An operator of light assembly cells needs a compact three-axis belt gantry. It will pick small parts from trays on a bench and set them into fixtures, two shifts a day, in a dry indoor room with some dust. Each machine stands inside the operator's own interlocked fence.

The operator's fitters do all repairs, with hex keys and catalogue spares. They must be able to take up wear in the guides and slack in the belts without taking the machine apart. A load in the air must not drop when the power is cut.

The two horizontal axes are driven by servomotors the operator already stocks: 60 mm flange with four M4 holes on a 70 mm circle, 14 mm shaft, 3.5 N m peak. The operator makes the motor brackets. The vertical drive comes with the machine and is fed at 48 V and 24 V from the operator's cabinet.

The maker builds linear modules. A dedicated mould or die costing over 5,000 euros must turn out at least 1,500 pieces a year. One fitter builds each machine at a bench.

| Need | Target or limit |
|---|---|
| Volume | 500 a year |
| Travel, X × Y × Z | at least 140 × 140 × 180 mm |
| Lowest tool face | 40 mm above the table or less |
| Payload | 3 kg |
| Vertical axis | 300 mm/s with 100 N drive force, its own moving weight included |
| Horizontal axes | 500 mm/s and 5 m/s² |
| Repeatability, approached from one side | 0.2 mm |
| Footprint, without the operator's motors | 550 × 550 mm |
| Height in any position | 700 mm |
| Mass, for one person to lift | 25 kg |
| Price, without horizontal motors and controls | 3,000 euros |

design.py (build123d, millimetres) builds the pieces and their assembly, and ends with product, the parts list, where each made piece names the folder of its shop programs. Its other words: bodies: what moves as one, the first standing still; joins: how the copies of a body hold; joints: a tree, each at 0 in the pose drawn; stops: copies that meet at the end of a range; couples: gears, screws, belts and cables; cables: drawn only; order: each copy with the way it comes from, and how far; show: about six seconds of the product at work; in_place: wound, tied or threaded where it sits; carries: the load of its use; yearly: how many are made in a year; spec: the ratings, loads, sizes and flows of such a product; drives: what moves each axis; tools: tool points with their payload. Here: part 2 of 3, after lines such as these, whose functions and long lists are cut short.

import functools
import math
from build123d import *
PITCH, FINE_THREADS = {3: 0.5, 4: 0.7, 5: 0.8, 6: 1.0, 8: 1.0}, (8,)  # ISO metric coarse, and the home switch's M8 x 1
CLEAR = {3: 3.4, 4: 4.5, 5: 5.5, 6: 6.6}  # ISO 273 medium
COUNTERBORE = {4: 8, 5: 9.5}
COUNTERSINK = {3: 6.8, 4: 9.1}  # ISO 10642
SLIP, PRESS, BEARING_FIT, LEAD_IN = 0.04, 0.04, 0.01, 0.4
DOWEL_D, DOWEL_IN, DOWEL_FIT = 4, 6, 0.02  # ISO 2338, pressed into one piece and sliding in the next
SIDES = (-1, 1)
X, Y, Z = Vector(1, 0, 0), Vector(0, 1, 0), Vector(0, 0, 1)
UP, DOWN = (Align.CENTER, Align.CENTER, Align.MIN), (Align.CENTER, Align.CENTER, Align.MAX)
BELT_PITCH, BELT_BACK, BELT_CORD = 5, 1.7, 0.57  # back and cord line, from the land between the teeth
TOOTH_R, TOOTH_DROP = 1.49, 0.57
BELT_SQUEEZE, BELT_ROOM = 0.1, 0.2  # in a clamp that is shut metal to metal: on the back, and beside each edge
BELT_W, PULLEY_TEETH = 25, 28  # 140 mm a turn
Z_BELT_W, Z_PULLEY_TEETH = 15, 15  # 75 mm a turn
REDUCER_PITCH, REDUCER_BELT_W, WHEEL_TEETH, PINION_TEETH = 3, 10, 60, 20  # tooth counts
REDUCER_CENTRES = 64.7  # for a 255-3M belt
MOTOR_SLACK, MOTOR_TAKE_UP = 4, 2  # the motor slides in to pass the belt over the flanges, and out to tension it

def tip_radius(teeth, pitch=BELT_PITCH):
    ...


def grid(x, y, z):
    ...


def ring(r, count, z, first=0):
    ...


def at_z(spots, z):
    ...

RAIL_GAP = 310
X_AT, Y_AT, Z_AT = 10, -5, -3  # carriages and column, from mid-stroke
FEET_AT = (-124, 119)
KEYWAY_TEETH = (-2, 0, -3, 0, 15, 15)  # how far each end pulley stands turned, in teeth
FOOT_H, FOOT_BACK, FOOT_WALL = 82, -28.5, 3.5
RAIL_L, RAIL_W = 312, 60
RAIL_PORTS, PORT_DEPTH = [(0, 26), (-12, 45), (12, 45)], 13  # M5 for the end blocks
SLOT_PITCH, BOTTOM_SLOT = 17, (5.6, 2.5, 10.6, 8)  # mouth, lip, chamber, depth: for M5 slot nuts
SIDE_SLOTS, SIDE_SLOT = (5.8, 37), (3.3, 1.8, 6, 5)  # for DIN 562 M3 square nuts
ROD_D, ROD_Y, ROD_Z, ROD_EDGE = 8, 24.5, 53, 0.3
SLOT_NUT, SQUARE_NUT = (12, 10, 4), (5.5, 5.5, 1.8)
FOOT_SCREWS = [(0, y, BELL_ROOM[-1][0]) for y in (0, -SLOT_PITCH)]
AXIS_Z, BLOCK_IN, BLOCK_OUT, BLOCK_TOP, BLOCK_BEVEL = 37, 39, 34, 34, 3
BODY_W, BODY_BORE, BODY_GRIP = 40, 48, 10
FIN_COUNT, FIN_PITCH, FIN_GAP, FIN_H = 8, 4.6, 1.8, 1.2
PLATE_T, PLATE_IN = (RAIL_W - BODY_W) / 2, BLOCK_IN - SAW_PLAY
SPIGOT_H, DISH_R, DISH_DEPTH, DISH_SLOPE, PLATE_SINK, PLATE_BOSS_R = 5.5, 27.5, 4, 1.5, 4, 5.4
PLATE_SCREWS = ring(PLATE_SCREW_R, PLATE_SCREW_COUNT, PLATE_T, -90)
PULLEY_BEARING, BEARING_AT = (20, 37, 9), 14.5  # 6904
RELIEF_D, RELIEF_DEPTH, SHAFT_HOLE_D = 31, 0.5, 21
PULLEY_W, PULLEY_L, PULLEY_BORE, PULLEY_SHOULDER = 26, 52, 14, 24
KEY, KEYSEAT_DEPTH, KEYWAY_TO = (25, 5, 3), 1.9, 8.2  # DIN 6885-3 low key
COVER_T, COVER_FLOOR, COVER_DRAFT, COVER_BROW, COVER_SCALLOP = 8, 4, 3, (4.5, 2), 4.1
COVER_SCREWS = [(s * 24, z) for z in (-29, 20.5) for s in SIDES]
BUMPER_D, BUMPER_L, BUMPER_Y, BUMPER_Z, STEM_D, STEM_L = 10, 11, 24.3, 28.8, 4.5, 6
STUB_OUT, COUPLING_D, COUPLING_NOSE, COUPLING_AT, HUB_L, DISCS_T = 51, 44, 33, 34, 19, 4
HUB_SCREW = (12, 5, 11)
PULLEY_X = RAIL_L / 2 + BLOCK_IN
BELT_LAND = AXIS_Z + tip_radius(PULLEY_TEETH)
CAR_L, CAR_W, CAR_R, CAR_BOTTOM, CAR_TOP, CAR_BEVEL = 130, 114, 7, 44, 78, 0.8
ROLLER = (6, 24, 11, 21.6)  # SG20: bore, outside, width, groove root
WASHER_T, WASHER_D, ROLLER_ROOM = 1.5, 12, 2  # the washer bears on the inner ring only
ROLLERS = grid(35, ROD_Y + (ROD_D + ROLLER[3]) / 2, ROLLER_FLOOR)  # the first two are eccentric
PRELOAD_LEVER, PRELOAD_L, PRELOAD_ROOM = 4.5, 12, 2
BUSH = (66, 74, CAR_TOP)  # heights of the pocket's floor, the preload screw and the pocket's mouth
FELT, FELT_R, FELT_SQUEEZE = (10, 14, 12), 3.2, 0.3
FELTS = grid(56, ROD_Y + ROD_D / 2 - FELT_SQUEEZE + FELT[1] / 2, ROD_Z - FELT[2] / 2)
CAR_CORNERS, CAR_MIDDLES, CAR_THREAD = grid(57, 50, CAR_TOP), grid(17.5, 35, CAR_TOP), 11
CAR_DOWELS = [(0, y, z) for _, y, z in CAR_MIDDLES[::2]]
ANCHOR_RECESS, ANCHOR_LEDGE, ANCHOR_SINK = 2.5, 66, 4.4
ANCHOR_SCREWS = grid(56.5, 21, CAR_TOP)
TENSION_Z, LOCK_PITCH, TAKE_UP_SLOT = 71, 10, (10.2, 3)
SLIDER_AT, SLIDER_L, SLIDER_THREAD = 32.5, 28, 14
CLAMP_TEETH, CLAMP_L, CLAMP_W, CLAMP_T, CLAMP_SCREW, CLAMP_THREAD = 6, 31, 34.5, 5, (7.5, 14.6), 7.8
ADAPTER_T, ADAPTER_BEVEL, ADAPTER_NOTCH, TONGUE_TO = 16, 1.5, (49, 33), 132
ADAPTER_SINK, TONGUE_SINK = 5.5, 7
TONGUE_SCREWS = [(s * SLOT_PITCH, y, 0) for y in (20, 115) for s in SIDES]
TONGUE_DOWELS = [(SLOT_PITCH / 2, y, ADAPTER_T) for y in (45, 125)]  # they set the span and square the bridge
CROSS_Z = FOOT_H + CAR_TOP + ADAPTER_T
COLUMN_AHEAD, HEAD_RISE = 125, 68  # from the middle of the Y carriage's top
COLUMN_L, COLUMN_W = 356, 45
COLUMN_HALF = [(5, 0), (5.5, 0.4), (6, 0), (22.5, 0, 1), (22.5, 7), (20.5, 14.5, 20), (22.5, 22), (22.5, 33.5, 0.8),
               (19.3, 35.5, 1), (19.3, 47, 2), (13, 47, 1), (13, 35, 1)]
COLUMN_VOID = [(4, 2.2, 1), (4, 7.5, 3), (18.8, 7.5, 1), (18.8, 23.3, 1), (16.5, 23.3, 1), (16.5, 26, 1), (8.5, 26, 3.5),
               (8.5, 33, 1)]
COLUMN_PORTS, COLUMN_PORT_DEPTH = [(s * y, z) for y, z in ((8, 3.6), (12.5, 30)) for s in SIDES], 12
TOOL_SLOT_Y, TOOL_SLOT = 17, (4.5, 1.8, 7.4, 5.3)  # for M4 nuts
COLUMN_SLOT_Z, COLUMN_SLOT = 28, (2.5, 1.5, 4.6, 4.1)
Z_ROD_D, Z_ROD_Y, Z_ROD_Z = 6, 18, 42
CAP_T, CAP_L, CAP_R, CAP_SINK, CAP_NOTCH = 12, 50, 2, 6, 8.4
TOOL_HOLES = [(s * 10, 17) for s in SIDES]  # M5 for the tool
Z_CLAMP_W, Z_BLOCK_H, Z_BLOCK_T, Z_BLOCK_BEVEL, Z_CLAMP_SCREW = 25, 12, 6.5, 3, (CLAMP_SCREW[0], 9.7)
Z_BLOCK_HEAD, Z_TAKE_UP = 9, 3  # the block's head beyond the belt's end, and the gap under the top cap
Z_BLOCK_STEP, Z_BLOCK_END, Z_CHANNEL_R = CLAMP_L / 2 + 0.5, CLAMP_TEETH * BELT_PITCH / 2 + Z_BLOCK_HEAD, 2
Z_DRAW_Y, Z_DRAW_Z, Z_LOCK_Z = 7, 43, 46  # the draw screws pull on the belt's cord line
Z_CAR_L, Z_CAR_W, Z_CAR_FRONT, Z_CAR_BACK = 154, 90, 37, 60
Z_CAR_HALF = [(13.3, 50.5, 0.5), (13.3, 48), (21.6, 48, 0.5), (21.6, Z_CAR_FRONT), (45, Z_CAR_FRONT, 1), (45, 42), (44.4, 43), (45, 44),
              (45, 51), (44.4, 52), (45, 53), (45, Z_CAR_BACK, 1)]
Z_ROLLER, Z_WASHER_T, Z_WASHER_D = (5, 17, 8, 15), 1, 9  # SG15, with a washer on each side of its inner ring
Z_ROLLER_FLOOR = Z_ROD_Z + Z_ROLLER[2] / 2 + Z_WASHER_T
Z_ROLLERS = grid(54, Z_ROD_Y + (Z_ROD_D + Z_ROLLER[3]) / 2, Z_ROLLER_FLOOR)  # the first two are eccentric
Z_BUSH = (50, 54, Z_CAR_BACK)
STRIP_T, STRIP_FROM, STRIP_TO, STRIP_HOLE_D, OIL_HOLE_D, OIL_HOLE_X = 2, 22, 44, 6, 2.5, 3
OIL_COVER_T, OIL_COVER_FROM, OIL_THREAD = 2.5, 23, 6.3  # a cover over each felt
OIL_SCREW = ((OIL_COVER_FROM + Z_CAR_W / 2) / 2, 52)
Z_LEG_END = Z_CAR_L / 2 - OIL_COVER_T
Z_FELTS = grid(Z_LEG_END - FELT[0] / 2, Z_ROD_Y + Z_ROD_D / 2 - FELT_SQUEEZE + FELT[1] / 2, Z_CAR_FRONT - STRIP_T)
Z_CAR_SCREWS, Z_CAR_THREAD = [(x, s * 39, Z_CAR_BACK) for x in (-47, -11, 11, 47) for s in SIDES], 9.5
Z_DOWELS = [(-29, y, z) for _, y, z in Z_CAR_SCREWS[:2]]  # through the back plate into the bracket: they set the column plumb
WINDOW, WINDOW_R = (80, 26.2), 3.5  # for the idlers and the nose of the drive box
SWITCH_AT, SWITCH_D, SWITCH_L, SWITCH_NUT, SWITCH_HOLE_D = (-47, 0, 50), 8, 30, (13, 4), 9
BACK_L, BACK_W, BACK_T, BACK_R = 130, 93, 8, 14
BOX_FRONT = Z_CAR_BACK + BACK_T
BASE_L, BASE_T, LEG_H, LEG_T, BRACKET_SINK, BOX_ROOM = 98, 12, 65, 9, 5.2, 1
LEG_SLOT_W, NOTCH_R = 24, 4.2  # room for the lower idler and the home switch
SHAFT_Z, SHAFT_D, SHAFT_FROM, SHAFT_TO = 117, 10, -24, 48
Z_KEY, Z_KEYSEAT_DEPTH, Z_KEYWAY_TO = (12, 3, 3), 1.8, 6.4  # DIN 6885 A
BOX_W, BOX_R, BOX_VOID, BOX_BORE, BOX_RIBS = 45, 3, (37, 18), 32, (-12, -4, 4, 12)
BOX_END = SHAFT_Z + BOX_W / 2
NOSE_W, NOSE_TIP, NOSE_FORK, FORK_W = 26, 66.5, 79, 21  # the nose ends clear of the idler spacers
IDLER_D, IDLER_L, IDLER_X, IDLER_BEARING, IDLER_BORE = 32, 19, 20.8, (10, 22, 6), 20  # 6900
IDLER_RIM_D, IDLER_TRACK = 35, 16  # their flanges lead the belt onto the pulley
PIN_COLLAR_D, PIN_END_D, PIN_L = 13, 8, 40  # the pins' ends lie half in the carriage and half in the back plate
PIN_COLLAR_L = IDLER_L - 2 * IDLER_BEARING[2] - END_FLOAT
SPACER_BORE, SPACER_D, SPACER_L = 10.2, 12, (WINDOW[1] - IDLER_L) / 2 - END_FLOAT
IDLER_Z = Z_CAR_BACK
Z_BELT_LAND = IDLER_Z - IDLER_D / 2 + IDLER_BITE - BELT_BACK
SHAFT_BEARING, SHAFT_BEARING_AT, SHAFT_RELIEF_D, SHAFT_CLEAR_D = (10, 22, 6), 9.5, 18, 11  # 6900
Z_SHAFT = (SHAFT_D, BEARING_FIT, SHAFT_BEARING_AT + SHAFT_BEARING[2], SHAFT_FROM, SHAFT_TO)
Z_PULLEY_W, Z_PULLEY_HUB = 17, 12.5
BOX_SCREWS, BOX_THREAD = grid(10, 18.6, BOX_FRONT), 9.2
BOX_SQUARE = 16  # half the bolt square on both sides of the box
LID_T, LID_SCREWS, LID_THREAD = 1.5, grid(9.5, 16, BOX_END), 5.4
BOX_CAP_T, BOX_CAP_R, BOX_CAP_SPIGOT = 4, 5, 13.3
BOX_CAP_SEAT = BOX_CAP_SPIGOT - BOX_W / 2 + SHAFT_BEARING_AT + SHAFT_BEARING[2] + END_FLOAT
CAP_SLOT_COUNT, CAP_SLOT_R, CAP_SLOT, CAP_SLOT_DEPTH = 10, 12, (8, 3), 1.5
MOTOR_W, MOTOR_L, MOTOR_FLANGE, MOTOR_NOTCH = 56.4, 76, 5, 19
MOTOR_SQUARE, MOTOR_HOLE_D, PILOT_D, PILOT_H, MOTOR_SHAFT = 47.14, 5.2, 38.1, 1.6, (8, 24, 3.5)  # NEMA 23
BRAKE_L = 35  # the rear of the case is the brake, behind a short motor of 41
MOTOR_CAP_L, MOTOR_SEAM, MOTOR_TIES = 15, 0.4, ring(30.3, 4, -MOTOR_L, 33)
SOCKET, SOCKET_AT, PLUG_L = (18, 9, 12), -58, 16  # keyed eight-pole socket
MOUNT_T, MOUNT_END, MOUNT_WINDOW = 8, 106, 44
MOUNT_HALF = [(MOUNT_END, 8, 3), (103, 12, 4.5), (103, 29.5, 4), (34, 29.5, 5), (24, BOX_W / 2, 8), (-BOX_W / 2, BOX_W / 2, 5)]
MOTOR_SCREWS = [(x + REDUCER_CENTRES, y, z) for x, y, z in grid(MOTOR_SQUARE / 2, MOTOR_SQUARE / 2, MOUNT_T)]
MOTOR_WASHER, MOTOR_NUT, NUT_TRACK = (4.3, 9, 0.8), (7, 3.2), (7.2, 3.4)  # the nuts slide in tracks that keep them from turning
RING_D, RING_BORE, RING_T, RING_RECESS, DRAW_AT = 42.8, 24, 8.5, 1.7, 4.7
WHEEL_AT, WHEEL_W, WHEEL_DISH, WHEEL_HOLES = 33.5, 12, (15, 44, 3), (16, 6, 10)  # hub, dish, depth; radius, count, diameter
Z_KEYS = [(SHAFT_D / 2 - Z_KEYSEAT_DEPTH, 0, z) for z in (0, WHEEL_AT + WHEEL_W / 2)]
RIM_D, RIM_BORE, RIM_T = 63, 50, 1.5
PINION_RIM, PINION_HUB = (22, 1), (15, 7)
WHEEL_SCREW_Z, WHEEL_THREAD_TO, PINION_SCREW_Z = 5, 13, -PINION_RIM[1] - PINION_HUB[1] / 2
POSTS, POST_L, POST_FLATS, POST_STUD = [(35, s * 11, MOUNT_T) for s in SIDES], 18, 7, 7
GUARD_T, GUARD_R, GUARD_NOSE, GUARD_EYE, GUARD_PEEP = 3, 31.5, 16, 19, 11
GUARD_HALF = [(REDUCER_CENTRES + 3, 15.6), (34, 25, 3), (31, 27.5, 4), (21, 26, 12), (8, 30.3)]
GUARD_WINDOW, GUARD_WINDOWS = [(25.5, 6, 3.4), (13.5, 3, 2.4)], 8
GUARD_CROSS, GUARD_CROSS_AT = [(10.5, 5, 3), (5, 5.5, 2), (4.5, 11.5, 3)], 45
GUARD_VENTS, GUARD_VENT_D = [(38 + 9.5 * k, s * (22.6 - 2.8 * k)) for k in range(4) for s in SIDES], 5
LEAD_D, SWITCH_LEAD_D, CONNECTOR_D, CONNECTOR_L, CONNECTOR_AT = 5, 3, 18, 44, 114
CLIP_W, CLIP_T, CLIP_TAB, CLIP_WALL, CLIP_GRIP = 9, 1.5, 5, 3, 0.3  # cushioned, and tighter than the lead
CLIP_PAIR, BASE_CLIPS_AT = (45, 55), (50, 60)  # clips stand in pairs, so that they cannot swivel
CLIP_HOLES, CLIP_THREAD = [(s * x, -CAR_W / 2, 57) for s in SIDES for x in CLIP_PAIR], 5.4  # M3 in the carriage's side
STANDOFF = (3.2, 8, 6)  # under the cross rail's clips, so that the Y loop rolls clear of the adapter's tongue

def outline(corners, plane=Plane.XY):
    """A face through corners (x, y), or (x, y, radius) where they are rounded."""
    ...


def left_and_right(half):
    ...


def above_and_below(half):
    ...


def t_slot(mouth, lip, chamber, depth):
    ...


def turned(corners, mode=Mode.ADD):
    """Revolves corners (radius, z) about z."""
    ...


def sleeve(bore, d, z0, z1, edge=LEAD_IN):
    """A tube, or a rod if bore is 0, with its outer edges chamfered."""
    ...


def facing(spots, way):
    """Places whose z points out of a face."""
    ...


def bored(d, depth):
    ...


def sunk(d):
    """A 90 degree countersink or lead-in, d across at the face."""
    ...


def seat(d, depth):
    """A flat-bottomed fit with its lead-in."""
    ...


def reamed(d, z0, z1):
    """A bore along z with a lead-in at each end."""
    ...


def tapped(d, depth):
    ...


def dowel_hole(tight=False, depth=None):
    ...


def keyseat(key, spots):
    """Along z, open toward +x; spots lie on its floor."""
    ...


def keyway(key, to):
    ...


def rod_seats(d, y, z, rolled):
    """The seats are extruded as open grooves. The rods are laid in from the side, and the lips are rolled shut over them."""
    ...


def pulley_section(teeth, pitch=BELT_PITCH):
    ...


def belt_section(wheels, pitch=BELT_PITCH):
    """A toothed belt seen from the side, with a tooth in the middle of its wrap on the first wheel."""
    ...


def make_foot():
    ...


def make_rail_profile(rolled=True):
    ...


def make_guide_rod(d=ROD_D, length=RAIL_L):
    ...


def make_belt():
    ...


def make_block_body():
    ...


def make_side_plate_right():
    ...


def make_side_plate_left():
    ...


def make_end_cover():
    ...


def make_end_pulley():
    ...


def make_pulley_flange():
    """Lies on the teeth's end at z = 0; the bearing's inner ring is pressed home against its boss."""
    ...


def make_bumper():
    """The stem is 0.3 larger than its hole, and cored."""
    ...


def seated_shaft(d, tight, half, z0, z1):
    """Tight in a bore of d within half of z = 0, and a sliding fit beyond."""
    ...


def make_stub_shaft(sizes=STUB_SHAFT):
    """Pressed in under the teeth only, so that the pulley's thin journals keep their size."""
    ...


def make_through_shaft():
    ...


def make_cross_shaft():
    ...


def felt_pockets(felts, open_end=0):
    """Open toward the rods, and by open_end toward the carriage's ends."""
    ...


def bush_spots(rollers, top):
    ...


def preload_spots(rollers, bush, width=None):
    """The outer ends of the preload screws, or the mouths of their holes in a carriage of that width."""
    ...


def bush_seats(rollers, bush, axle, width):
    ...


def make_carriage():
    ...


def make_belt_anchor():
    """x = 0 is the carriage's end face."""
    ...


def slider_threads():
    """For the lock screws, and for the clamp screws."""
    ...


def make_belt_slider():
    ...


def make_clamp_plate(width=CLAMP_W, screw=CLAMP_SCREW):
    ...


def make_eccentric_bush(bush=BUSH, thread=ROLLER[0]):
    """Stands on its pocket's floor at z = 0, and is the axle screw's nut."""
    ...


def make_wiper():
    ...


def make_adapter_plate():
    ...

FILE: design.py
# ================================================================ Column
def column_section(rolled=True):
    with BuildSketch() as section:
        add(outline(left_and_right(COLUMN_HALF)))
        add(outline(left_and_right(COLUMN_VOID)), mode=Mode.SUBTRACT)
        with GridLocations(2 * TOOL_SLOT_Y, 0, 2, 1):
            add(t_slot(*TOOL_SLOT), mode=Mode.SUBTRACT)
        with Locations(*[Location((s * COLUMN_W / 2, COLUMN_SLOT_Z), s * 90) for s in SIDES]):
            add(t_slot(*COLUMN_SLOT), mode=Mode.SUBTRACT)
        rod_seats(Z_ROD_D, Z_ROD_Y, Z_ROD_Z, rolled)
        with Locations(*COLUMN_PORTS):
            Circle((4 - PITCH[4]) / 2, mode=Mode.SUBTRACT)
    return section.sketch


def make_z_profile(rolled=True):
    with BuildPart() as column:
        extrude(Plane.YZ * column_section(rolled), COLUMN_L / 2, both=True)
        for s in SIDES:
            with Locations(*facing([(s * COLUMN_L / 2, y, z) for y, z in COLUMN_PORTS], s * X)):
                bored(4, COLUMN_PORT_DEPTH)
    return column.part


def make_z_rod():
    return make_guide_rod(Z_ROD_D, COLUMN_L)


def cap_outline():
    return outline(left_and_right([(COLUMN_W / 2, 0, CAP_R), (COLUMN_W / 2, CAP_L, CAP_R)]))


def cap_notches():
    """The two front counterbores open through the cap's edge."""
    with BuildSketch() as notches:
        with Locations(*[(y, 0) for y, _ in COLUMN_PORTS[:2]]):
            SlotCenterToCenter(2 * COLUMN_PORTS[0][1], CAP_NOTCH, rotation=90)
    return notches.sketch


def z_cap(thread, spots):
    """Lies on the profile's end at z = 0."""
    with BuildPart() as cap:
        extrude(cap_outline(), CAP_T)
        chamfer(cap.edges().group_by(Axis.Z)[-1], LEAD_IN)
        extrude(Plane.XY.offset(CAP_T) * cap_notches(), -CAP_SINK, mode=Mode.SUBTRACT)
        with Locations((0, 0, CAP_T)):
            with Locations(*COLUMN_PORTS):
                CounterBoreHole(CLEAR[4] / 2, COUNTERBORE[4] / 2, CAP_SINK)
            with Locations(*[(s * Z_DRAW_Y, Z_DRAW_Z) for s in SIDES]):
                bored(CLEAR[3], CAP_T)
                sunk(COUNTERSINK[3])
            with Locations(*spots):
                bored(thread, CAP_T)
    return cap.part


def make_top_cap():
    return z_cap(4, [(0, Z_LOCK_Z)])


def make_tool_cap():
    return z_cap(5, TOOL_HOLES)


def z_block_threads():
    """For the draw screws, and for the clamp screws."""
    return [(Z_BLOCK_END, s * Z_DRAW_Y, Z_DRAW_Z - Z_BELT_LAND) for s in SIDES], grid(*Z_CLAMP_SCREW, Z_BLOCK_T)


def z_block_section():
    """Seen along y; the tail's lands lie on the clamp plate at z = 0, and its bevel clears the idler at the end of the stroke."""
    tail, low = -CLAMP_L / 2, Z_BLOCK_T - Z_BLOCK_H
    return outline([(tail, 0), (Z_BLOCK_STEP, 0), (Z_BLOCK_STEP, low), (Z_BLOCK_END, low), (Z_BLOCK_END, Z_BLOCK_T),
                    (tail + Z_BLOCK_BEVEL, Z_BLOCK_T), (tail, Z_BLOCK_T - Z_BLOCK_BEVEL)], Plane.XZ)


def z_belt_channel():
    with BuildSketch() as channel:
        with Locations((Z_BLOCK_STEP, 0)):
            RectangleRounded(CLAMP_L + 3, Z_BELT_W + 2 * BELT_ROOM, Z_CHANNEL_R, align=(Align.MAX, Align.CENTER))
    return channel.sketch


def make_z_clamp_block():
    draw, clamp = z_block_threads()
    with BuildPart() as block:
        extrude(z_block_section(), Z_CLAMP_W / 2, both=True)
        with Locations(*facing(draw, X)):
            tapped(3, Z_BLOCK_HEAD)
        extrude(z_belt_channel(), BELT_BACK - BELT_SQUEEZE, mode=Mode.SUBTRACT)
        with Locations(*clamp):
            bored(3, Z_BLOCK_T)
    return block.part


def make_z_clamp_plate():
    return make_clamp_plate(Z_CLAMP_W, Z_CLAMP_SCREW)


def make_z_belt():
    """The run that travels with the column, from the lower clamp's end; z = 0 is the land."""
    length = COLUMN_L - 2 * Z_BLOCK_HEAD - Z_TAKE_UP
    with BuildPart() as belt:
        with BuildSketch(Plane.XZ):
            Rectangle(length, BELT_BACK, align=Align.MIN)
            with Locations((length / 2, -TOOTH_DROP)), GridLocations(BELT_PITCH, 0, int(length / BELT_PITCH), 1):
                Circle(TOOTH_R)
        extrude(amount=Z_BELT_W / 2, both=True)
    return belt.part


def make_z_belt_bight():
    # The same belt where it leaves the column, under the idlers and round the pulley. This bight stays with the head
    # while the belt runs through it, so it is a solid of its own that merges into the run
    idler, land, far = IDLER_Z - SHAFT_Z, Z_BELT_LAND - SHAFT_Z, Z_CAR_L / 2
    back = -IDLER_D / 2 - BELT_BACK
    wheels = [(0, 0, tip_radius(Z_PULLEY_TEETH)), (idler, IDLER_X, back), (land - 10, far, 10), (land - 10, -far, 10), (idler, -IDLER_X, back)]
    with BuildPart() as bight:
        with BuildSketch():
            add(belt_section(wheels))
            add(outline(above_and_below([(BOX_W, BOX_W), (idler, IDLER_X - 2), (land + BELT_BACK, IDLER_X - 2)])), mode=Mode.INTERSECT)
        extrude(amount=Z_BELT_W / 2, both=True)
    return bight.part


# ================================================================ Z carriage and bracket
def z_carriage_section():
    return outline(left_and_right(Z_CAR_HALF))


def nose_window():
    with BuildSketch() as window:
        RectangleRounded(*WINDOW, WINDOW_R)
    return window.sketch


def pin_seats(z):
    """Half-round seats for the idler pins, in a face at z."""
    with Locations(*[(s * IDLER_X, 0, z) for s in SIDES]):
        Cylinder(PIN_END_D / 2, PIN_L, rotation=(90, 0, 0), mode=Mode.SUBTRACT)
    with Locations(*grid(IDLER_X, PIN_L / 2, z)):
        Sphere(PIN_END_D / 2, rotation=(90, 0, 0), mode=Mode.SUBTRACT)


def oil_cover_rebates():
    """In the ends of both legs; their round corners lie outside the covers' edges."""
    with BuildSketch() as rebates:
        wide = Z_CAR_W / 2 - OIL_COVER_FROM + 2 * FELT_R
        with Locations(*grid(Z_LEG_END + FELT_R + 0.5, (Z_CAR_W / 2 + OIL_COVER_FROM) / 2, 0)):
            RectangleRounded(2 * FELT_R + 1, wide, FELT_R)
    return rebates.sketch


def oil_screws(end):
    return [(end * Z_LEG_END, s * OIL_SCREW[0], OIL_SCREW[1]) for s in SIDES]


def make_z_carriage():
    with BuildPart() as carriage:
        extrude(Plane.YZ * z_carriage_section(), Z_CAR_L / 2, both=True)
        extrude(nose_window(), Z_CAR_BACK, mode=Mode.SUBTRACT)
        pin_seats(Z_CAR_BACK)
        extrude(oil_cover_rebates(), Z_CAR_BACK, mode=Mode.SUBTRACT)
        extrude(felt_pockets(Z_FELTS, FELT[0]), Z_FELTS[0][2] + FELT[2], mode=Mode.SUBTRACT)
        with Locations(*Z_ROLLERS):
            bored(Z_ROLLER[1] + ROLLER_ROOM, Z_ROLLER_FLOOR)
        bush_seats(Z_ROLLERS, Z_BUSH, Z_ROLLER[0], Z_CAR_W)
        with Locations(*facing(Z_ROLLERS[2:], -Z)):
            bored(5, Z_CAR_BACK)
        with Locations(*facing(oil_screws(-1), -X), *facing(oil_screws(1), X)):
            tapped(3, OIL_THREAD)
        with Locations(*at_z([SWITCH_AT], Z_CAR_BACK)):
            bored(SWITCH_HOLE_D, Z_CAR_BACK)
        with Locations(*Z_DOWELS):
            dowel_hole(tight=True)
        with Locations(*Z_CAR_SCREWS):
            tapped(5, Z_CAR_THREAD)
    return carriage.part


def make_z_eccentric_bush():
    return make_eccentric_bush(Z_BUSH, Z_ROLLER[0])


def make_oil_cover():
    """Comes off to oil the felt under it. The origin is its screw; y runs toward the carriage's back."""
    half = Z_CAR_W / 2 - OIL_SCREW[0]
    with BuildPart() as cover:
        extrude(outline(left_and_right([(half, Z_CAR_FRONT - STRIP_T - OIL_SCREW[1], 1), (half, Z_CAR_BACK - OIL_SCREW[1], 1)])), OIL_COVER_T)
        with Locations((0, 0, OIL_COVER_T)):
            bored(CLEAR[3], OIL_COVER_T)
            sunk(COUNTERSINK[3])
    return cover.part


def make_roller_strip():
    (felt_x, felt_y, _), (roller_x, roller_y, _) = Z_FELTS[-1], Z_ROLLERS[-1]
    notch_x, notch_y, end = felt_x - FELT[0] / 2 - 0.2, felt_y + FELT[1] / 2 + 0.2, Z_LEG_END - 0.3
    with BuildPart() as strip:
        with BuildSketch():
            add(outline(left_and_right([(notch_x, STRIP_FROM, 1), (notch_x, notch_y, 1), (end, notch_y, 1), (end, STRIP_TO, 1)])))
            with Locations(*[(s * roller_x, roller_y) for s in SIDES]):
                Circle(STRIP_HOLE_D / 2, mode=Mode.SUBTRACT)
            with Locations(*[(s * OIL_HOLE_X, roller_y) for s in SIDES]):
                Circle(OIL_HOLE_D / 2, mode=Mode.SUBTRACT)
        extrude(amount=STRIP_T)
    return strip.part


def back_outline():
    return outline(above_and_below([(BACK_L / 2, BACK_W / 2, BACK_R), (-BACK_L / 2, BACK_W / 2, 2)]))


def make_z_back_plate():
    with BuildPart() as plate:
        extrude(back_outline(), BACK_T)
        extrude(nose_window(), BACK_T, mode=Mode.SUBTRACT)
        pin_seats(0)
        with Locations(*facing(at_z(Z_DOWELS, 0), -Z)):
            dowel_hole(depth=BACK_T)
        with Locations(*at_z([SWITCH_AT], BACK_T)):
            bored(SWITCH_D, BACK_T)
        with Locations(*[(x, y, BACK_T) for x, y, _ in Z_CAR_SCREWS]):
            bored(CLEAR[5], BACK_T)
        with Locations(*facing([(x, y, 0) for x, y, _ in BOX_SCREWS], -Z)):
            bored(CLEAR[4], BACK_T)
            sunk(COUNTERSINK[4])
    return plate.part


def bracket_section():
    """Seen along y; the origin is the heel of the angle, x runs back and z up."""
    return outline([(0, 0, 0.5), (BASE_L, 0, 0.5), (BASE_L, BASE_T, 0.5), (LEG_T, BASE_T, 1), (LEG_T, LEG_H, 2), (0, LEG_H, 0.5)], Plane.XZ)


def bracket_notches():
    """For the drive box, and under it for the lower idler and the home switch."""
    box = BOX_W / 2 + BOX_ROOM
    return [outline(left_and_right([(half, low, NOTCH_R), (half, high + 5, NOTCH_R)]), Plane.YZ)
            for half, low, high in ((box, HEAD_RISE - box, HEAD_RISE), (LEG_SLOT_W / 2, BASE_T + 1, HEAD_RISE - box))]


def bracket_dowels():
    """In the sole, and in the leg's outer face."""
    return [(COLUMN_AHEAD - BOX_FRONT + y, x, 0) for x, y, _ in CAR_DOWELS], [(0, y, HEAD_RISE + x) for x, y, _ in Z_DOWELS]


def bracket_holes():
    """In the base, and in the leg."""
    return ([(COLUMN_AHEAD - BOX_FRONT + y, x, BASE_T) for x, y, _ in CAR_MIDDLES],
            [(LEG_T, y, HEAD_RISE + x) for x, y, _ in Z_CAR_SCREWS[:4]])


def make_z_bracket():
    base, leg = bracket_holes()
    with BuildPart() as bracket:
        extrude(bracket_section(), BACK_W / 2, both=True)
        for notch in bracket_notches():
            extrude(notch, LEG_T, mode=Mode.SUBTRACT)
        with Locations(*facing(bracket_dowels()[0], -Z)):
            dowel_hole()
        with Locations(*facing(bracket_dowels()[1], -X)):
            dowel_hole(depth=LEG_T)
        with Locations(*base, *facing(leg, X)):
            bored(CLEAR[5], BASE_T)
            bored(COUNTERBORE[5], BRACKET_SINK)
    return bracket.part


# ================================================================ Z drive
def box_section():
    with BuildSketch() as section:
        RectangleRounded(BOX_W, BOX_W, BOX_R)
        RectangleRounded(*BOX_VOID, 0.5, mode=Mode.SUBTRACT)
        with Locations(*[(s * BOX_W / 2, y) for s in SIDES for y in BOX_RIBS]):
            Circle(FIN_GAP / 2, mode=Mode.SUBTRACT)
    return section.sketch


def box_side_threads(side):
    return [(x, side * BOX_W / 2, SHAFT_Z + z) for x, z, _ in grid(BOX_SQUARE, BOX_SQUARE, 0)]


def make_drive_box():
    deep = BOX_W / 2 + SHAFT_BEARING_AT + SHAFT_BEARING[2]
    with BuildPart() as box:
        extrude(Plane.XY.offset(NOSE_TIP) * box_section(), BOX_END - NOSE_TIP)
        # The nose is the pilot in the back plate's window, and is forked round the idlers
        with Locations(*[(0, s * (NOSE_W + BOX_W) / 2, BOX_FRONT) for s in SIDES]):
            Box(BOX_W + 2, BOX_W, BOX_W, align=DOWN, mode=Mode.SUBTRACT)
        with Locations((0, 0, NOSE_FORK)):
            Box(BOX_W + 2, FORK_W, BOX_W, align=DOWN, mode=Mode.SUBTRACT)
        with Locations(*facing([(0, -BOX_W / 2, SHAFT_Z)], -Y)):
            seat(BOX_BORE, BOX_W / 2)
            bored(SHAFT_BEARING[1], deep)
            bored(SHAFT_RELIEF_D, deep + RELIEF_DEPTH)
            bored(SHAFT_CLEAR_D, BOX_W)
        with Locations(*facing(box_side_threads(-1), -Y), *facing(box_side_threads(1), Y), *facing(BOX_SCREWS, -Z)):
            tapped(4, BOX_THREAD)
        with Locations(*LID_SCREWS):
            tapped(3, LID_THREAD)
    return box.part


def make_box_lid():
    with BuildPart() as lid:
        with BuildSketch():
            RectangleRounded(BOX_W - 0.6, BOX_W - 0.6, BOX_R)
            with Locations(*[(x, y) for x, y, _ in LID_SCREWS]):
                Circle(CLEAR[3] / 2, mode=Mode.SUBTRACT)
        extrude(amount=LID_T)
    return lid.part


def box_cap_slots():
    with BuildSketch() as slots:
        with PolarLocations(CAP_SLOT_R, CAP_SLOT_COUNT):
            SlotOverall(*CAP_SLOT)
    return slots.sketch


def make_bearing_cap():
    """Lies on the box at z = 0."""
    with BuildPart() as cap:
        with BuildSketch():
            RectangleRounded(BOX_W, BOX_W, BOX_CAP_R)
        extrude(amount=BOX_CAP_T)
        chamfer(cap.edges().group_by(Axis.Z)[-1], CAR_BEVEL)
        sleeve(0, BOX_BORE - SLIP, -BOX_CAP_SPIGOT, 1)
        extrude(Plane.XY.offset(BOX_CAP_T) * box_cap_slots(), -CAP_SLOT_DEPTH, mode=Mode.SUBTRACT)
        with Locations(*facing([(0, 0, -BOX_CAP_SPIGOT)], -Z)):
            seat(SHAFT_BEARING[1], BOX_CAP_SEAT)
            bored(SHAFT_RELIEF_D, BOX_CAP_SEAT + RELIEF_DEPTH)
            bored(SHAFT_CLEAR_D, BOX_W)
        with Locations(*grid(BOX_SQUARE, BOX_SQUARE, BOX_CAP_T)):
            bored(CLEAR[4], BOX_CAP_T)
            sunk(COUNTERSINK[4])
    return cap.part


def make_idler():
    with BuildPart() as idler:
        sleeve(0, IDLER_RIM_D, -IDLER_L / 2, IDLER_L / 2)
        turned(above_and_below([(IDLER_RIM_D, IDLER_TRACK / 2), (IDLER_D / 2, IDLER_TRACK / 2)]), Mode.SUBTRACT)
        Hole(IDLER_BORE / 2)
        for s in SIDES:
            with Locations(*facing([(0, 0, s * IDLER_L / 2)], s * Z)):
                seat(IDLER_BEARING[1] - BEARING_FIT, IDLER_BEARING[2])
    return idler.part


def make_idler_pin():
    """Its collar floats between the two inner rings, and its shoulders stand between the window's walls."""
    with BuildPart() as pin:
        sleeve(0, PIN_END_D - SLIP, -PIN_L / 2, PIN_L / 2)
        sleeve(0, IDLER_BEARING[0] - BEARING_FIT, -NOSE_W / 2, NOSE_W / 2)
        Cylinder(PIN_COLLAR_D / 2, PIN_COLLAR_L)
    return pin.part


def make_idler_spacer():
    """Stands on the pin between an inner ring and the window's wall, and keeps that bearing in the idler."""
    return make_washer(SPACER_BORE, SPACER_D, SPACER_L)


def make_z_pulley():
    """A transition fit between the two bearings; its key carries the torque."""
    with BuildPart() as pulley:
        extrude(pulley_section(Z_PULLEY_TEETH), Z_PULLEY_W / 2, both=True)
        Cylinder(Z_PULLEY_HUB / 2, 2 * SHAFT_BEARING_AT)
        reamed(SHAFT_D, -SHAFT_BEARING_AT, SHAFT_BEARING_AT)
        keyway(Z_KEY, Z_KEYWAY_TO)
    return pulley.part


def make_z_shaft():
    with BuildPart() as shaft:
        seated_shaft(*Z_SHAFT)
        keyseat(Z_KEY, Z_KEYS)
    return shaft.part


def make_reducer_wheel():
    """z = 0 is the inner end of the teeth. A key carries the torque; the set screw on it only keeps the wheel from sliding."""
    end, (hub_d, dish_d, dish_depth), (hole_r, hole_count, hole_d) = WHEEL_W + RIM_T, WHEEL_DISH, WHEEL_HOLES
    with BuildPart() as wheel:
        extrude(pulley_section(WHEEL_TEETH, REDUCER_PITCH), WHEEL_W)
        sleeve(0, RIM_BORE + 2 * PRESS, -RIM_T, end, 0.3)
        turned([(hub_d / 2, end), (hub_d / 2, end - dish_depth), (dish_d / 2, end - dish_depth), (dish_d / 2, end)], Mode.SUBTRACT)
        reamed(SHAFT_D, -RIM_T, end)
        keyway(Z_KEY, Z_KEYWAY_TO)
        with Locations(*ring(hole_r, hole_count, end, 30)):
            bored(hole_d, end + RIM_T)
        with Locations(*facing([(WHEEL_THREAD_TO, 0, WHEEL_SCREW_Z)], X)):
            bored(4, WHEEL_THREAD_TO)
            Cylinder(CLEAR[4] / 2, RIM_D / 2, align=UP, mode=Mode.SUBTRACT)
    return wheel.part


def make_wheel_flange():
    return make_washer(RIM_BORE, RIM_D, RIM_T)


def make_reducer_belt():
    wheels = [(0, 0, tip_radius(WHEEL_TEETH, REDUCER_PITCH)), (REDUCER_CENTRES, 0, tip_radius(PINION_TEETH, REDUCER_PITCH))]
    with BuildPart() as belt:
        extrude(belt_section(wheels, REDUCER_PITCH), REDUCER_BELT_W / 2, both=True)
    return belt.part


def motor_slots(spots, width, longer=0):
    """Slots in the plate's outer face that give spots on the motor its whole stroke."""
    with BuildSketch(Plane.XY.offset(MOUNT_T)) as slots:
        with Locations(*[(x + (MOTOR_TAKE_UP - MOTOR_SLACK) / 2, y) for x, y, _ in spots]):
            SlotCenterToCenter(MOTOR_SLACK + MOTOR_TAKE_UP + longer, width)
    return slots.sketch


def motor_openings():
    """The draw ring's window, the screws' slots and the nuts' tracks."""
    return motor_slots([(REDUCER_CENTRES, 0, 0)], MOUNT_WINDOW), motor_slots(MOTOR_SCREWS, CLEAR[4]), motor_slots(MOTOR_SCREWS, NUT_TRACK[0], 3)


def make_motor_plate():
    window, slots, tracks = motor_openings()
    with BuildPart() as plate:
        extrude(outline(above_and_below(MOUNT_HALF)), MOUNT_T)
        extrude(window, -MOUNT_T, mode=Mode.SUBTRACT)
        chamfer(plate.edges().group_by(Axis.Z)[-1], LEAD_IN)
        with Locations((0, 0, MOUNT_T)):
            bored(SHAFT_CLEAR_D, MOUNT_T)
        extrude(slots, -MOUNT_T, mode=Mode.SUBTRACT)
        extrude(tracks, -NUT_TRACK[1], mode=Mode.SUBTRACT)
        with Locations(*POSTS):
            bored(4, MOUNT_T)
        with Locations(*grid(BOX_SQUARE, BOX_SQUARE, MOUNT_T)):
            bored(CLEAR[4], MOUNT_T)
            sunk(COUNTERSINK[4])
        with Locations(*facing([(MOUNT_END, 0, DRAW_AT)], X)):
            bored(CLEAR[4], MOUNT_END - REDUCER_CENTRES)
    return plate.part


def make_draw_ring():
    """Takes the motor's NEMA 23 pilot; a screw draws it back in the plate's window."""
    with BuildPart() as part:
        sleeve(RING_BORE, RING_D, 0, RING_T)
        with Locations(*facing([(0, 0, 0)], -Z)):
            seat(PILOT_D + 0.1, RING_RECESS)
        with Locations(*facing([(0, 0, DRAW_AT)], -X)):
            bored(4, RING_D)
    return part.part


def make_guard():
    with BuildPart() as guard:
        with BuildSketch():
            add(outline(above_and_below(GUARD_HALF)))
            Circle(GUARD_R)
            Circle(GUARD_EYE / 2, mode=Mode.SUBTRACT)
            with Locations((REDUCER_CENTRES, 0)):
                Circle(GUARD_NOSE)
                Circle(GUARD_PEEP / 2, mode=Mode.SUBTRACT)
            with PolarLocations(0, GUARD_WINDOWS):
                add(outline(above_and_below(GUARD_WINDOW)), mode=Mode.SUBTRACT)
            with Locations((GUARD_CROSS_AT, 0)):
                add(outline(above_and_below(left_and_right(GUARD_CROSS))), mode=Mode.SUBTRACT)
            with Locations(*GUARD_VENTS):
                Circle(GUARD_VENT_D / 2, mode=Mode.SUBTRACT)
            with Locations(*[(x, y) for x, y, _ in POSTS]):
                Circle(CLEAR[4] / 2, mode=Mode.SUBTRACT)
        extrude(amount=GUARD_T)
    return guard.part


# ================================================================ Bought parts
@functools.cache
def make_screw(name):
    """A socket screw by its standard's name, such as ISO4762 M4x12."""
    kind, size = name.split(" M")
    d, length = map(int, size.split("x"))
    r, cap = d / 2, {3: 5.5, 4: 7, 5: 8.5, 6: 10}[d] / 2
    head, key = {
        "ISO4762": ([(r, 0), (cap, 0), (cap, 0.9 * d), (0.9 * cap, d)], {3: 2.5, 4: 3, 5: 4}),
        "ISO7380": ([(r, 0), (0.95 * d, 0), (0.95 * d, 0.08 * d), (0.8 * d, 0.36 * d, 0.6 * d), (0.42 * d, 0.55 * d)], {3: 2, 4: 2.5, 5: 3, 6: 4}),
        "ISO10642": ([(r, -0.62 * d), (1.12 * d, 0)], {3: 2, 4: 2.5}),
        "ISO4026": ([(r, 0)], {3: 1.5, 4: 2}),
    }[kind]
    top = head[-1][1]
    with BuildPart() as screw:
        turned([(0, -length), (0.78 * r, -length), (r, 0.12 * d - length), *head, (0, top)])
        with BuildSketch(Plane.XY.offset(top)):
            RegularPolygon(key[d] / 2, 6, major_radius=False)
        extrude(amount=-0.42 * d, mode=Mode.SUBTRACT)
    return screw.part


def make_washer(bore, d, thick):
    with BuildPart() as washer:
        with BuildSketch():
            Circle(d / 2)
            Circle(bore / 2, mode=Mode.SUBTRACT)
        extrude(amount=thick)
    return washer.part


def make_slot_nut(size, thread):
    with BuildPart() as nut:
        Box(*size, align=UP)
        Hole(thread / 2)
    return nut.part


def make_nut(thread, flats, high):
    with BuildPart() as nut:
        with BuildSketch():
            RegularPolygon(flats / 2, 6, major_radius=False)
        extrude(amount=high)
        Hole(thread / 2)
    return nut.part


def race_d(bore, outside):
    return bore + 0.35 * (outside - bore)

def make_inner_ring(bore, outside, width):
    with BuildPart() as part:
        Cylinder(race_d(bore, outside) / 2, width, align=UP)
        Hole(bore / 2)
        chamfer(part.edges().filter_by(GeomType.CIRCLE).sort_by(SortBy.RADIUS)[:2], 0.3)
    return part.part


def make_outer_ring(bore, outside, width):
    with BuildPart() as part:
        sleeve(race_d(bore, outside) + 0.1, outside, 0, width, 0.3)
    return part.part


def make_roller(roller, rod_d):
    """The grooved outer ring, about its middle plane."""
    bore, outside, width, root = roller
    with BuildPart() as part:
        sleeve(race_d(bore, outside) + 0.1, outside, -width / 2, width / 2, 0.3)
        Torus((root + rod_d) / 2 + 0.05, rod_d / 2 + 0.05, mode=Mode.SUBTRACT)
    return part.part


def make_pin(d, length):
    with BuildPart() as pin:
        sleeve(0, d, 0, length)
    return pin.part


def make_key(size):
    with BuildPart() as key:
        with BuildSketch(Plane.YZ):
            SlotOverall(*size[:2], rotation=90)
        extrude(amount=size[2])
    return key.part


def make_coupling_hub():
    """Clamp hub of a disc coupling, from its flange at z = 0."""
    r = COUPLING_D / 2
    with BuildPart() as hub:
        turned([(PULLEY_BORE / 2, 0), (r, 0, 0.5), (r, 2.5), (r - 0.8, 3.2), (r, 4), (r, 11, 12), (COUPLING_NOSE / 2, HUB_L, 1), (PULLEY_BORE / 2, HUB_L)])
        with Locations((4, 0, HUB_L)):
            Box(COUPLING_D - 6, 1, HUB_L - 5, align=DOWN, mode=Mode.SUBTRACT)
        with Locations(*ring(13, 2, HUB_L, 90)):
            bored(4.5, 5)
        with Locations(*facing([HUB_SCREW], Y)):
            bored(4, r)
            bored(CLEAR[4], HUB_SCREW[1])
            Cylinder(3.7, r, align=UP, mode=Mode.SUBTRACT)
    return hub.part


def make_post():
    with BuildPart() as post:
        with BuildSketch():
            RegularPolygon(POST_FLATS / 2, 6, major_radius=False)
        extrude(amount=POST_L)
        sleeve(0, 4, -POST_STUD, 1)
        with Locations((0, 0, POST_L)):
            bored(4, POST_L / 2)
    return post.part


def motor_section(z=0, inset=0):
    half, notch = MOTOR_W / 2 - inset, MOTOR_NOTCH - inset
    return outline(above_and_below(left_and_right([(half, notch, 1), (notch, notch, 4.5), (notch, half, 1)])), Plane.XY.offset(z))


def socket_plane():
    """The socket's floor; it opens toward the motor's rear."""
    return Plane(((MOTOR_W + SOCKET[1]) / 2, 0, SOCKET_AT), x_dir=Y, z_dir=-Z)


def make_motor():
    """NEMA 23 case, brake housing and rear cap, with the socket; the face is z = 0."""
    with BuildPart() as motor:
        extrude(motor_section(inset=MOTOR_SEAM), -MOTOR_L)
        seams = [BRAKE_L - MOTOR_L, MOTOR_CAP_L - MOTOR_L]
        for front, rear in zip([0] + [z - MOTOR_SEAM for z in seams], seams + [-MOTOR_L]):
            extrude(motor_section(front), rear - front)
        chamfer(motor.edges().group_by(Axis.Z)[0], 0.6)
        with BuildSketch():
            RectangleRounded(MOTOR_W, MOTOR_W, 4)
            with GridLocations(MOTOR_SQUARE, MOTOR_SQUARE, 2, 2):
                Circle(MOTOR_HOLE_D / 2, mode=Mode.SUBTRACT)
        extrude(amount=-MOTOR_FLANGE)
        Cylinder(PILOT_D / 2, PILOT_H, align=UP)
        with Locations((0, 0, PILOT_H)):
            bored(MOTOR_SHAFT[0] + 0.1, MOTOR_L - 4)
        with Locations(*facing([(0, 0, -MOTOR_L)], -Z)):
            bored(MOTOR_W - 4, 0.4)
        with Locations(*facing(MOTOR_TIES, -Z)):
            bored(2.5, 2)
        with Locations(socket_plane().location):
            Box(*SOCKET)
        extrude(plug_section(socket_plane()), SOCKET[2] / 2, mode=Mode.SUBTRACT)
    return motor.part


def make_motor_shaft():
    d, out, flat = MOTOR_SHAFT
    with BuildPart() as shaft:
        sleeve(0, d, 6 - MOTOR_L, out)
        with Locations((flat, 0, PILOT_H + 1)):
            Box(d, d, out, align=(Align.MIN, Align.CENTER, Align.MIN), mode=Mode.SUBTRACT)
    return shaft.part


def make_motor_pulley():
    """z = 0 is the inner end of the teeth."""
    (rim_d, rim_t), (hub_d, hub_l) = PINION_RIM, PINION_HUB
    with BuildPart() as pulley:
        extrude(pulley_section(PINION_TEETH, REDUCER_PITCH), WHEEL_W)
        with Locations((0, 0, -rim_t), (0, 0, WHEEL_W)):
            Cylinder(rim_d / 2, rim_t, align=UP)
        Cylinder(hub_d / 2, rim_t + hub_l, align=DOWN)
        Hole(MOTOR_SHAFT[0] / 2)
        with Locations(*facing([(0, 0, PINION_SCREW_Z)], -X), *facing([(0, 0, PINION_SCREW_Z)], -Y)):
            bored(4, hub_d)
    return pulley.part


def plug_section(plane, tight=0):
    """One bevelled corner keys the plug."""
    w, h = ((side + tight) / 2 - 1 for side in SOCKET[:2])
    return outline([(-w, -h), (w, -h), (w, h - 2), (w - 2, h), (-w, h)], plane)


def make_motor_plug():
    with BuildPart() as plug:
        extrude(plug_section(Plane.XY, PRESS), PLUG_L)
    return plug.part


def make_base_connector():
    """M16 cable plug along z, the lead entering from below."""
    r, end = CONNECTOR_D / 2, CONNECTOR_L / 2
    with BuildPart() as plug:
        turned([(0, -end), (4, -end), (r, 10 - end), (r, end - 9), (8, end - 9), (8, end), (6.5, end), (6.5, end - 7), (0, end - 7)])
    return plug.part


def clip_eye(d):
    """The middle of a P-clip's loop, from its screw hole."""
    return Vector(0, CLIP_TAB + CLIP_WALL + d / 2, CLIP_WALL + d / 2)


def make_clip(d, grip=0):
    eye = clip_eye(d)
    with BuildPart() as clip:
        with BuildSketch(Plane.YZ):
            with Locations((-CLIP_TAB, 0)):
                Rectangle(CLIP_TAB + eye.Y, CLIP_T, align=Align.MIN)
            with Locations((eye.Y, eye.Z)):
                Circle(d / 2 + CLIP_WALL - 0.1)
                Circle((d - grip) / 2, mode=Mode.SUBTRACT)
        extrude(amount=CLIP_W / 2, both=True)
        Hole(CLEAR[3] / 2)
    return clip.part


# ================================================================ Where the pieces stand
TURN, FLIP = Rot(0, 0, 180), Rot(180, 0, 0)
TO_X, TO_FRONT = Rot(0, 90, 0), Rot(90, 0, 0)  # lay a piece's z along +x, or along -y
RAILS = [Pos(0, s * RAIL_GAP / 2, FOOT_H) for s in SIDES] + [Pos(X_AT, 0, CROSS_Z) * Rot(0, 0, 90)]  # near, far, cross
CAR_PLACES = [rail * Pos(at) for rail, at in zip(RAILS, (X_AT, X_AT, Y_AT))]
CARS = [CAR_PLACES[0] * TURN, *CAR_PLACES[1:]]  # the preload screws face inward on the base rails, and back on the cross rail
ADAPTERS = [car * TURN * Pos(0, 0, CAR_TOP) for car in CARS[:2]]
CAR_ENDS = [car * end for car in CAR_PLACES for end in (TURN, Location())]
BLOCKS = [rail * end * Pos(PULLEY_X, 0, AXIS_Z) for rail in RAILS for end in (TURN, Location())]
BLOCK_SIDES = [block * side * TO_FRONT for block in BLOCKS for side in (Location(), TURN)]  # right, left
PULLEYS = [block * TO_FRONT * Rot(0, 0, teeth * 360 / PULLEY_TEETH) for block, teeth in zip(BLOCKS, KEYWAY_TEETH)]
DRIVEN = {1: "Through shaft-1", 3: "Stub shaft-1", 5: "Stub shaft-2"}  # the blocks with a shaft
COUPLINGS = [PULLEYS[1], PULLEYS[5], PULLEYS[1] * FLIP, PULLEYS[3]]  # for the X and Y motors, and at both ends of the cross shaft
INNER_HUBS = [place * Pos(0, 0, COUPLING_AT + HUB_L) * FLIP for place in COUPLINGS]
OUTER_HUBS = [place * Pos(0, 0, COUPLING_AT + HUB_L + DISCS_T) * TURN for place in COUPLINGS]
HUBS = [hub for pair in zip(INNER_HUBS, OUTER_HUBS) for hub in pair]
FEET = [Pos(x, s * RAIL_GAP / 2) * (TURN if s < 0 else Location()) for s in SIDES for x in FEET_AT]
HEAD = Plane((X_AT - COLUMN_AHEAD, Y_AT, CROSS_Z + CAR_TOP + HEAD_RISE), x_dir=Z, z_dir=X).location
BRACKET = Pos(X_AT - COLUMN_AHEAD + BOX_FRONT, Y_AT, CROSS_Z + CAR_TOP)
COLUMN = HEAD * Pos(Z_AT)
CAPS = [COLUMN * end * Plane.YZ.offset(COLUMN_L / 2).location for end in (TURN, Location())]  # tool cap, top cap
Z_CLAMPS = [COLUMN * end * Pos(COLUMN_L / 2 - Z_BLOCK_END - gap, 0, Z_BELT_LAND) for end, gap in ((TURN, 0), (Location(), Z_TAKE_UP))]
OIL_COVERS = [HEAD * end * Plane(spot, x_dir=Y, z_dir=X).location for end in (TURN, Location()) for spot in oil_screws(1)]
REDUCER = HEAD * Plane((0, 0, SHAFT_Z), x_dir=Z, z_dir=Y).location
MOUNT, BOX_CAP, WHEEL = REDUCER * Pos(0, 0, BOX_W / 2), REDUCER * FLIP * Pos(0, 0, BOX_W / 2), REDUCER * Pos(0, 0, WHEEL_AT)
MOTOR = MOUNT * Pos(REDUCER_CENTRES)
MOTOR_CASE = MOTOR * Rot(0, 0, -90)  # socket downward
ROTOR = MOTOR * Rot(0, 0, 180 / PINION_TEETH)
PINION = ROTOR * Pos(0, 0, WHEEL_AT - BOX_W / 2)
IDLERS = [REDUCER * Pos(IDLER_Z - SHAFT_Z, s * IDLER_X) for s in SIDES]
# In the lead's order: a pair each on the Y carriage, the cross rail, the near X carriage and the near rail; then the connector's
CLIPS = [*[CARS[2] * Plane(hole, x_dir=-X, z_dir=-Y).location for hole in CLIP_HOLES[:1:-1]],
         *[Plane((X_AT + RAIL_W / 2 + STANDOFF[2], y, CROSS_Z + SIDE_SLOTS[0]), x_dir=-Y, z_dir=X).location for y in CLIP_PAIR],
         *[CARS[0] * Plane(hole, x_dir=-X, z_dir=-Y).location for hole in CLIP_HOLES[1::-1]],
         *[Plane((x, (RAIL_W - RAIL_GAP) / 2, FOOT_H + SIDE_SLOTS[0]), x_dir=X, z_dir=Y).location for x in (*BASE_CLIPS_AT, CONNECTOR_AT)]]

# Axle, clamp, lock, draw, set and motor screws go in with medium thread locker.
SCREWS = {
    "Foot screw": "ISO4762 M5x30", "Block screw": "ISO4762 M5x20", "Plate screw": "ISO4762 M4x12", "Cover screw": "ISO4762 M4x10",
    "Axle screw": "ISO7380 M6x25", "Anchor screw": "ISO4762 M4x10", "Lock screw": "ISO4762 M5x25", "Tension screw": "ISO4762 M5x16",
    "Clamp screw": "ISO7380 M3x12", "Adapter screw": "ISO4762 M5x20", "Tongue screw": "ISO4762 M5x16", "Hub screw": "ISO4762 M4x12",
    "Base screw": "ISO4762 M5x16", "Leg screw": "ISO4762 M5x20", "Back screw": "ISO4762 M5x16", "Z axle screw": "ISO7380 M5x20",
    "Preload screw": f"ISO4026 M3x{PRELOAD_L}", "Cap screw": "ISO4762 M4x16", "Z draw screw": "ISO10642 M3x20", "Z anchor screw": "ISO10642 M3x20",
    "Z lock screw": "ISO4762 M4x20", "Z clamp screw": "ISO7380 M3x10", "Box screw": "ISO10642 M4x16", "Lid screw": "ISO7380 M3x6",
    "Bearing cap screw": "ISO10642 M4x12", "Motor plate screw": "ISO10642 M4x16", "Motor screw": "ISO4762 M4x14",
    "Motor draw screw": "ISO4762 M4x30", "Set screw": "ISO4026 M4x4", "Guard screw": "ISO7380 M4x10", "Clip screw": "ISO7380 M3x6",
    "Oil cover screw": "ISO10642 M3x8", "Standoff screw": "ISO7380 M3x12",
}


def screws(name, places, spots=((0, 0, 0),), way=Z, sink=0):
    """Copies of a screw at spots of each place, heads toward way, seated sink below the spot."""
    return [place * spot * Pos(0, 0, -sink) * make_screw(SCREWS[name]) for place in places for spot in facing(spots, way)]


def each(piece, places, spots=((0, 0, 0),), turn=Location()):
    return [place * Pos(spot) * turn * piece for place in places for spot in spots]


def bush_places(carriages, rollers, bush):
    """Each bush's thread lies toward the carriage's middle."""
    return [car * Pos(spot) * turn for car in carriages for spot, turn in zip(bush_spots(rollers, bush[0]), (Location(), TURN))]


if __name__ == "__main__":
    shaft_sides = [REDUCER * side * Pos(0, 0, SHAFT_BEARING_AT) for side in (Location(), FLIP)]
    idler_ends = [idler * side * Pos(0, 0, IDLER_L / 2) for idler in IDLERS for side in (Location(), FLIP)]
    covers = [block * Plane.YZ.offset(BLOCK_OUT).location for block in BLOCKS]
    sliders = [end * Pos(SLIDER_AT) for end in CAR_ENDS]
    z_washers = Z_ROLLERS + at_z(Z_ROLLERS, Z_CAR_FRONT + Z_WASHER_T)
    assembly = Compound(children=[
        *each(make_foot(), FEET),  # Foot
        *screws("Foot screw", FEET, FOOT_SCREWS, -Z),  # Foot screw
        *each(make_slot_nut(SLOT_NUT, 5), FEET, at_z(FOOT_SCREWS, FOOT_H + BOTTOM_SLOT[1])),  # Slot nut
        *each(make_slot_nut(SLOT_NUT, 5), ADAPTERS, at_z(TONGUE_SCREWS, ADAPTER_T + BOTTOM_SLOT[1]), Rot(0, 0, 90)),  # Slot nut
        *each(make_rail_profile(), RAILS),  # Rail profile
        *each(make_guide_rod(), RAILS, [(0, s * ROD_Y, ROD_Z) for s in SIDES]),  # Guide rod
        *each(make_belt(), RAILS, [(0, 0, AXIS_Z)], TO_FRONT),  # Belt
        *each(make_block_body(), BLOCKS),  # Block body
        *screws("Block screw", BLOCKS, [(BODY_GRIP - BLOCK_IN, y, z - AXIS_Z) for y, z in RAIL_PORTS], X),  # Block screw
        *each(make_side_plate_right(), BLOCK_SIDES[::2], [(0, 0, BODY_W / 2)]),  # Side plate right
        *each(make_side_plate_left(), BLOCK_SIDES[1::2], [(0, 0, BODY_W / 2)]),  # Side plate left
        *screws("Plate screw", BLOCK_SIDES, at_z(PLATE_SCREWS, RAIL_W / 2), sink=PLATE_SINK),  # Plate screw
        *each(make_end_pulley(), PULLEYS),  # End pulley
        *each(make_pulley_flange(), BLOCK_SIDES, [(0, 0, PULLEY_W / 2)]),  # Pulley flange
        *each(make_inner_ring(*PULLEY_BEARING), BLOCK_SIDES, [(0, 0, BEARING_AT)]),  # Pulley bearing inner ring
        *each(make_outer_ring(*PULLEY_BEARING), BLOCK_SIDES, [(0, 0, BEARING_AT)]),  # Pulley bearing outer ring
        *each(make_end_cover(), covers),  # End cover
        *screws("Cover screw", covers, at_z(COVER_SCREWS, COVER_FLOOR)),  # Cover screw
        *each(make_bumper(), BLOCKS, [(-PLATE_IN, s * BUMPER_Y, BUMPER_Z) for s in SIDES], TURN * TO_X),  # Bumper
        PULLEYS[1] * make_through_shaft(),  # Through shaft-1
        *each(make_stub_shaft(), [PULLEYS[3], PULLEYS[5]]),  # Stub shaft
        PULLEYS[3] * Pos(0, 0, RAIL_GAP / 2) * make_cross_shaft(),  # Cross shaft-1
        *each(make_key(KEY), [PULLEYS[b] for b in DRIVEN], [(PULLEY_BORE / 2 - KEYSEAT_DEPTH, 0, 0)]),  # Key
        *each(make_coupling_hub(), INNER_HUBS),  # Coupling inner hub
        *each(make_washer(PULLEY_BORE + 2, COUPLING_D - 2, DISCS_T), INNER_HUBS, turn=FLIP),  # Coupling disc pack
        *each(make_coupling_hub(), OUTER_HUBS),  # Coupling outer hub
        *screws("Hub screw", HUBS, [HUB_SCREW], Y),  # Hub screw
        *each(make_carriage(), CARS),  # Carriage
        *each(make_roller(ROLLER, ROD_D), CARS, at_z(ROLLERS, ROD_Z)),  # Roller
        *each(make_inner_ring(*ROLLER[:3]), CARS, at_z(ROLLERS, ROD_Z - ROLLER[2] / 2)),  # Roller inner ring
        *each(make_washer(ROLLER[0] + 0.2, WASHER_D, WASHER_T), CARS, ROLLERS, FLIP),  # Roller washer
        *screws("Axle screw", CARS, at_z(ROLLERS, ROD_Z - ROLLER[2] / 2), -Z),  # Axle screw
        *each(make_eccentric_bush(), bush_places(CARS, ROLLERS, BUSH)),  # Eccentric bush
        *screws("Preload screw", CARS, preload_spots(ROLLERS, BUSH), -Y),  # Preload screw
        *each(make_pin(DOWEL_D, 2 * DOWEL_IN), CARS, at_z(CAR_DOWELS, CAR_TOP - DOWEL_IN)),  # Dowel
        *each(make_wiper(), CARS, FELTS),  # Wiper
        *each(make_belt_anchor(), CAR_ENDS, [(CAR_L / 2, 0, 0)]),  # Belt anchor
        *screws("Anchor screw", CARS, ANCHOR_SCREWS, sink=ANCHOR_SINK),  # Anchor screw
        *each(make_belt_slider(), sliders),  # Belt slider
        *each(make_clamp_plate(), sliders, [(0, 0, BELT_LAND)]),  # Clamp plate
        *screws("Clamp screw", sliders, at_z(slider_threads()[1], BELT_LAND - CLAMP_T), -Z),  # Clamp screw
        *screws("Lock screw", CAR_ENDS, [(CAR_L / 2, s * LOCK_PITCH, TENSION_Z) for s in SIDES], X, ANCHOR_RECESS),  # Lock screw
        *screws("Tension screw", sliders, [(SLIDER_L / 2 + 16, 0, TENSION_Z)], X),  # Tension screw
        *each(make_adapter_plate(), ADAPTERS),  # Adapter plate
        *screws("Adapter screw", ADAPTERS, at_z(CAR_CORNERS, ADAPTER_T), sink=ADAPTER_SINK),  # Adapter screw
        *screws("Tongue screw", ADAPTERS, TONGUE_SCREWS, -Z, TONGUE_SINK),  # Tongue screw
        *each(make_pin(DOWEL_D, 2 * DOWEL_IN), ADAPTERS, at_z(TONGUE_DOWELS, ADAPTER_T - DOWEL_IN)),  # Dowel
        BRACKET * make_z_bracket(),  # Z bracket-1
        *screws("Base screw", [BRACKET], bracket_holes()[0], Z, BRACKET_SINK),  # Base screw
        *screws("Leg screw", [BRACKET], bracket_holes()[1], X, BRACKET_SINK),  # Leg screw
        HEAD * Pos(0, 0, Z_CAR_BACK) * make_z_back_plate(),  # Z back plate-1
        *screws("Back screw", [HEAD], at_z(Z_CAR_SCREWS[4:], BOX_FRONT)),  # Back screw
        HEAD * make_z_carriage(),  # Z carriage-1
        *each(make_pin(DOWEL_D, 2 * DOWEL_IN + BACK_T), [HEAD], at_z(Z_DOWELS, Z_CAR_BACK - DOWEL_IN)),  # Z dowel
        HEAD * Pos(SWITCH_AT) * make_pin(SWITCH_D, SWITCH_L),  # Home switch-1
        HEAD * Pos(SWITCH_AT[0], 0, BOX_FRONT) * Rot(0, 0, 90) * make_nut(SWITCH_D, *SWITCH_NUT),  # Switch nut-1
        *each(make_roller(Z_ROLLER, Z_ROD_D), [HEAD], at_z(Z_ROLLERS, Z_ROD_Z)),  # Z roller
        *each(make_inner_ring(*Z_ROLLER[:3]), [HEAD], at_z(Z_ROLLERS, Z_CAR_FRONT + Z_WASHER_T)),  # Z roller inner ring
        *each(make_washer(Z_ROLLER[0] + 0.2, Z_WASHER_D, Z_WASHER_T), [HEAD], z_washers, FLIP),  # Z roller washer
        *screws("Z axle screw", [HEAD], at_z(Z_ROLLERS, Z_CAR_FRONT - STRIP_T), -Z),  # Z axle screw
        *each(make_z_eccentric_bush(), bush_places([HEAD], Z_ROLLERS, Z_BUSH)),  # Z eccentric bush
        *screws("Preload screw", [HEAD], preload_spots(Z_ROLLERS, Z_BUSH), -Y),  # Preload screw
        *each(make_wiper(), [HEAD], Z_FELTS),  # Wiper
        *each(make_roller_strip(), [HEAD * TURN, HEAD], [(0, 0, Z_CAR_FRONT - STRIP_T)]),  # Roller strip
        *each(make_oil_cover(), OIL_COVERS),  # Oil cover
        *screws("Oil cover screw", OIL_COVERS, sink=-OIL_COVER_T),  # Oil cover screw
        COLUMN * make_z_profile(),  # Z profile-1
        *each(make_z_rod(), [COLUMN], [(0, s * Z_ROD_Y, Z_ROD_Z) for s in SIDES]),  # Z rod
        CAPS[0] * make_tool_cap(),  # Tool cap-1
        CAPS[1] * make_top_cap(),  # Top cap-1
        *screws("Cap screw", CAPS, at_z(COLUMN_PORTS, CAP_T), sink=CAP_SINK),  # Cap screw
        *screws("Z anchor screw", CAPS[:1], [(s * Z_DRAW_Y, Z_DRAW_Z, CAP_T) for s in SIDES]),  # Z anchor screw
